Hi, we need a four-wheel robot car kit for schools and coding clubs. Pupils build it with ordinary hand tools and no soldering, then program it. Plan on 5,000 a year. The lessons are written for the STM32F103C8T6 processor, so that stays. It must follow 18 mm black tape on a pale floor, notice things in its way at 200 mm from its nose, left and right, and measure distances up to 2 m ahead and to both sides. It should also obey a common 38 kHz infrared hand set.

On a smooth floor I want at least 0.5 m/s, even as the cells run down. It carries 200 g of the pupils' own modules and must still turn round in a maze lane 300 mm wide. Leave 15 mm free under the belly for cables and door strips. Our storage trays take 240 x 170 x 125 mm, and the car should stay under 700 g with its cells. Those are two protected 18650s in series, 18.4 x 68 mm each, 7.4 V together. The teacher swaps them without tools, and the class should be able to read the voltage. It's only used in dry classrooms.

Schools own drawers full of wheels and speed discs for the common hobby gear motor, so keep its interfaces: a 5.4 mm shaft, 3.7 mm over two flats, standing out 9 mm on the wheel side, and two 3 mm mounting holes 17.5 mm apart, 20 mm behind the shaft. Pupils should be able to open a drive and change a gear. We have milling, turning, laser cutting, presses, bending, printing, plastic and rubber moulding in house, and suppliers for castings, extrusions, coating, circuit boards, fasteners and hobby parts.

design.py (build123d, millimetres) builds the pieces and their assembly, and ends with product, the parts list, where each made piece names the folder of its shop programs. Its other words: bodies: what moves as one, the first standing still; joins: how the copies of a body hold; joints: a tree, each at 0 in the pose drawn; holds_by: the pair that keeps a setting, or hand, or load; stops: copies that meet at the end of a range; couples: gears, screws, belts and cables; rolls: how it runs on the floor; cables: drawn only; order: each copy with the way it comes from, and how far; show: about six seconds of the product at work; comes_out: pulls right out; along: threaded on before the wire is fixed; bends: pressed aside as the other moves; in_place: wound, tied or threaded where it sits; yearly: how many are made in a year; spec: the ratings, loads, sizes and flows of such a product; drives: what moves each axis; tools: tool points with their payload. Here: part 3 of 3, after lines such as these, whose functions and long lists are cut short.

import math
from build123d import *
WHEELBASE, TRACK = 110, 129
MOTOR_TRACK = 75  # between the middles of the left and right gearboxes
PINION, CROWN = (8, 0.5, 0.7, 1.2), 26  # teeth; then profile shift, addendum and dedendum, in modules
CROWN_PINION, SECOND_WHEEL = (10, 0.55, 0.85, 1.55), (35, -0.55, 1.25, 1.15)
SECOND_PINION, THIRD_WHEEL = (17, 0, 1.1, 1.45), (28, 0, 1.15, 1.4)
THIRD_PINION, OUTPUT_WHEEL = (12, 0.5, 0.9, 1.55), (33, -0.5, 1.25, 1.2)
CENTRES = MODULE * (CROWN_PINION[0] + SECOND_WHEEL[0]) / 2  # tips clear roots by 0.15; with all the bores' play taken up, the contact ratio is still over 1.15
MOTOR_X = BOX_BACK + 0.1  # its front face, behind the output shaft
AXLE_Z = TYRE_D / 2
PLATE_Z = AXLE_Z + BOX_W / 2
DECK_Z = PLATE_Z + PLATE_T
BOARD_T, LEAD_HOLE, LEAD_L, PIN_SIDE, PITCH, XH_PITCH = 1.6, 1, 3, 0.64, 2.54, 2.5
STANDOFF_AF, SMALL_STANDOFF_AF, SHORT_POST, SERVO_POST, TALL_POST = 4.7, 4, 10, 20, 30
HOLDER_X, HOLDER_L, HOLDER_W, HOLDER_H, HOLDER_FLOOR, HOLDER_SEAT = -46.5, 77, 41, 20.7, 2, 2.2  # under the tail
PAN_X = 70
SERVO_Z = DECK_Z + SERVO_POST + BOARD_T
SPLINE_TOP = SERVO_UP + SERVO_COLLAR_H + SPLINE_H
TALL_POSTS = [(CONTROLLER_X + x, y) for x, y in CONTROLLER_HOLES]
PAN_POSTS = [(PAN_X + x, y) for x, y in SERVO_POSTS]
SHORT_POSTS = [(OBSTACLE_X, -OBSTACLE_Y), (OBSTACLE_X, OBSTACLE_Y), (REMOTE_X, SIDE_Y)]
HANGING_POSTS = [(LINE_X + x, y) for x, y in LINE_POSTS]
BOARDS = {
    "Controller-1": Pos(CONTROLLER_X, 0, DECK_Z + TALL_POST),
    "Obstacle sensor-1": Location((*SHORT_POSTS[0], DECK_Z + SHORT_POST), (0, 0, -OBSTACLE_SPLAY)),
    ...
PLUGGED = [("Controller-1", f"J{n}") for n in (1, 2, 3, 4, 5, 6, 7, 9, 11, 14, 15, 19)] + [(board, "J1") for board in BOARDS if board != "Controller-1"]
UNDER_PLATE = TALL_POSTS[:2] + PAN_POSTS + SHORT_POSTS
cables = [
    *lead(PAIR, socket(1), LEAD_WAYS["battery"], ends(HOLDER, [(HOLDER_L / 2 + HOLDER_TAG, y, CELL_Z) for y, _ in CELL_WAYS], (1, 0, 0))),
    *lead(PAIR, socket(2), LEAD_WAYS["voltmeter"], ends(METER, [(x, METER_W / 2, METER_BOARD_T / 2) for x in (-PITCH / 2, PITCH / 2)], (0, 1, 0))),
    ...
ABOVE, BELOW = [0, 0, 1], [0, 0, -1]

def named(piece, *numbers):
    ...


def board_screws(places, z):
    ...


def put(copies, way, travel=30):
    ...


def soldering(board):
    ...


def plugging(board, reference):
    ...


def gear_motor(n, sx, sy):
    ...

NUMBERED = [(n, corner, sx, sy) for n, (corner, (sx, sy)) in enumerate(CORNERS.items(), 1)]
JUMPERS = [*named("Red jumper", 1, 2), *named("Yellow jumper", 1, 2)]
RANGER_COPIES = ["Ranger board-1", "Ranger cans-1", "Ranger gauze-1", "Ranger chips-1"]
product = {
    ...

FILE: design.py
    "joints": [
        *[{"name": f"{corner} {body}", "type": "hinge", "on": "frame", "moves": f"{corner} {body}", "at": [sx * (WHEELBASE / 2 - back), sy * MOTOR_TRACK / 2, AXLE_Z], "axis": axis}
          for _, corner, sx, sy in NUMBERED for body, back, axis in (
              ("wheel", 0, [0, 1, 0]), ("third", CENTRES, [0, 1, 0]), ("second", 0, [0, 1, 0]), ("crown", CENTRES, [0, 1, 0]), ("rotor", MOTOR_X, [sx, 0, 0]))],
        {"name": "pan", "type": "hinge", "on": "frame", "moves": "head", "at": [PAN_X, 0, SERVO_Z + SPLINE_TOP], "axis": [0, 0, 1], "range": [-90, 90]},
        {"name": "lid", "type": "slide", "on": "frame", "moves": "lid", "at": [HOLDER_X, 0, PLATE_Z - HOLDER_H], "axis": [-1, 0, 0], "range": [0, HOLDER_L],
         "comes_out": True, "holds_by": ["Holder lid-1", "Cell holder-1"]},
    ],
    "stops": [{"joint": "lid", "at": 0, "between": ["Holder lid-1", "Cell holder-1"]}],
    "bends": [["Holder lid-1", "Cell holder-1"]],
    "couples": [
        {"follows": f"{corner} {follows}", "drive": f"{corner} {drive}", "ratio": ratio, "between": [f"{piece}-{n}" for piece in pieces]}
        for n, corner, _, sy in NUMBERED for follows, drive, ratio, pieces in (
            ("third", "wheel", -OUTPUT_WHEEL[0] / THIRD_PINION[0], ("Third gear", "Output shaft")),
            ("second", "third", -THIRD_WHEEL[0] / SECOND_PINION[0], ("Second gear", "Third gear")),
            ("crown", "second", -SECOND_WHEEL[0] / CROWN_PINION[0], ("Crown gear", "Second gear")),
            ("rotor", "crown", -sy * CROWN / PINION[0], ("Motor pinion", "Crown gear")))
    ],
    "drives": [
        # 5.7 mN m/A x 51.5 x 0.6 for the train = 0.175 N m/A above 0.07 A idle. The winding's heat sets the rating (0.33 A, 1.3 W, under half the stall current); the peak is the stall on spent cells
        *[{"joint": f"{corner} wheel", "by": [f"Motor can-{n}", f"Motor rotor-{n}"], "rated": 0.045, "peak": 0.08, "speed": 1200} for n, corner, _, _ in NUMBERED],
        {"joint": "pan", "by": ["Servo case-1", "Servo output-1"], "rated": 0.05, "peak": 0.15, "speed": 500},
    ],
    "tools": [{"on": "Chassis plate-1", "at": [45, 0, DECK_Z], "payload_kg": 0.2}],
    "rolls": {"along": [1, 0, 0], "wheels": [[f"{corner} wheel", f"Tyre-{n}"] for n, corner, _, _ in NUMBERED]},
    "cables": cables,
    "order": [
        {"put": ["Chassis plate-1"]}, put(["Grommet-1"], ABOVE),  # folded to enter its hole
        put([*named("Tall standoff", 1, 2, 3, 4), *named("Servo standoff", 1, 2), *named("Short standoff", 1, 2, 3), *named("Voltmeter standoff", 1, 2)], ABOVE),
        put([*board_screws(UNDER_PLATE, PLATE_Z), *named("Low screw", 1, 2), *named("Small screw", 1, 2)], BELOW),
        put(named("Short standoff", 4, 5), BELOW), put(board_screws(HANGING_POSTS, DECK_Z), ABOVE),
        put(["Cell holder-1", "Holder contacts-1"], BELOW), put(named("Holder screw", 1, 2), BELOW), put(named("Nut M3", 1, 2), ABOVE),
        *[step for n, _, sx, sy in NUMBERED for step in gear_motor(n, sx, sy)],
        {"put": named("Cable tie", 1, 2), "in_place": "tied"},
        *[soldering(board) for board in BOARDS],
        put(["@Line sensor-1"], BELOW), put(["Sensor hood-1"], BELOW), put(named("Hood screw", 1, 2), BELOW),
        {"group": "servo", "steps": [{"put": ["Servo plate-1"]}, put(["Servo case-1", "Servo output-1", "Servo horn-1"], ABOVE),
                                     put(named("Square nut", 1, 2), BELOW), put(named("Servo screw", 1, 2), ABOVE)]},
        put(["@servo"], ABOVE), put(board_screws(PAN_POSTS, SERVO_Z), ABOVE),
        put(["@Obstacle sensor-1"], ABOVE), put(["@Obstacle sensor-2"], ABOVE), put(["@Remote board-1"], ABOVE), put(board_screws(SHORT_POSTS, DECK_Z + SHORT_POST + BOARD_T), ABOVE),
        put(["Voltmeter board-1", "Voltmeter display-1", "Voltmeter face-1"], ABOVE), put(named("Small screw", 3, 4), ABOVE),
        *[plugging(*where) for where in PLUGGED if where[0] not in ("Controller-1", "Ranger carrier-1")],
        put(["@Controller-1"], ABOVE), put(board_screws(TALL_POSTS, DECK_Z + TALL_POST + BOARD_T), ABOVE), *[put([jumper], ABOVE, 10) for jumper in (*JUMPERS, "Blue jumper-1")],
        put(["@Ranger carrier-1"], ABOVE), put(["Spline screw-1", *named("Horn screw", 1, 2)], ABOVE), put(RANGER_COPIES, ABOVE),
        *[plugging(*where) for where in PLUGGED if where[0] in ("Controller-1", "Ranger carrier-1")],
        *[step for n, _, _, sy in NUMBERED for step in (
            {"group": f"wheel {n}", "steps": [{"put": named("Rim", n)}, put(named("Tyre", n), [0, sy, 0])]}, put([f"@wheel {n}"], [0, sy, 0]))],
        put(named("Cell", 1, 2), BELOW), put(["Holder lid-1"], [-1, 0, 0], HOLDER_L + 5),
    ],
    "show": [
        {"move": {"roll": 150}, "seconds": 1.5},
        {"move": {"pan": 75}, "seconds": 0.8}, {"move": {"pan": -75}, "seconds": 1.2}, {"move": {"pan": 0}, "seconds": 0.8},
        {"move": {"roll": 0}, "seconds": 1.7},
    ],
    "spec": {"grams": 610, "size": [210, 154, 112], "volts": 7.4},
}
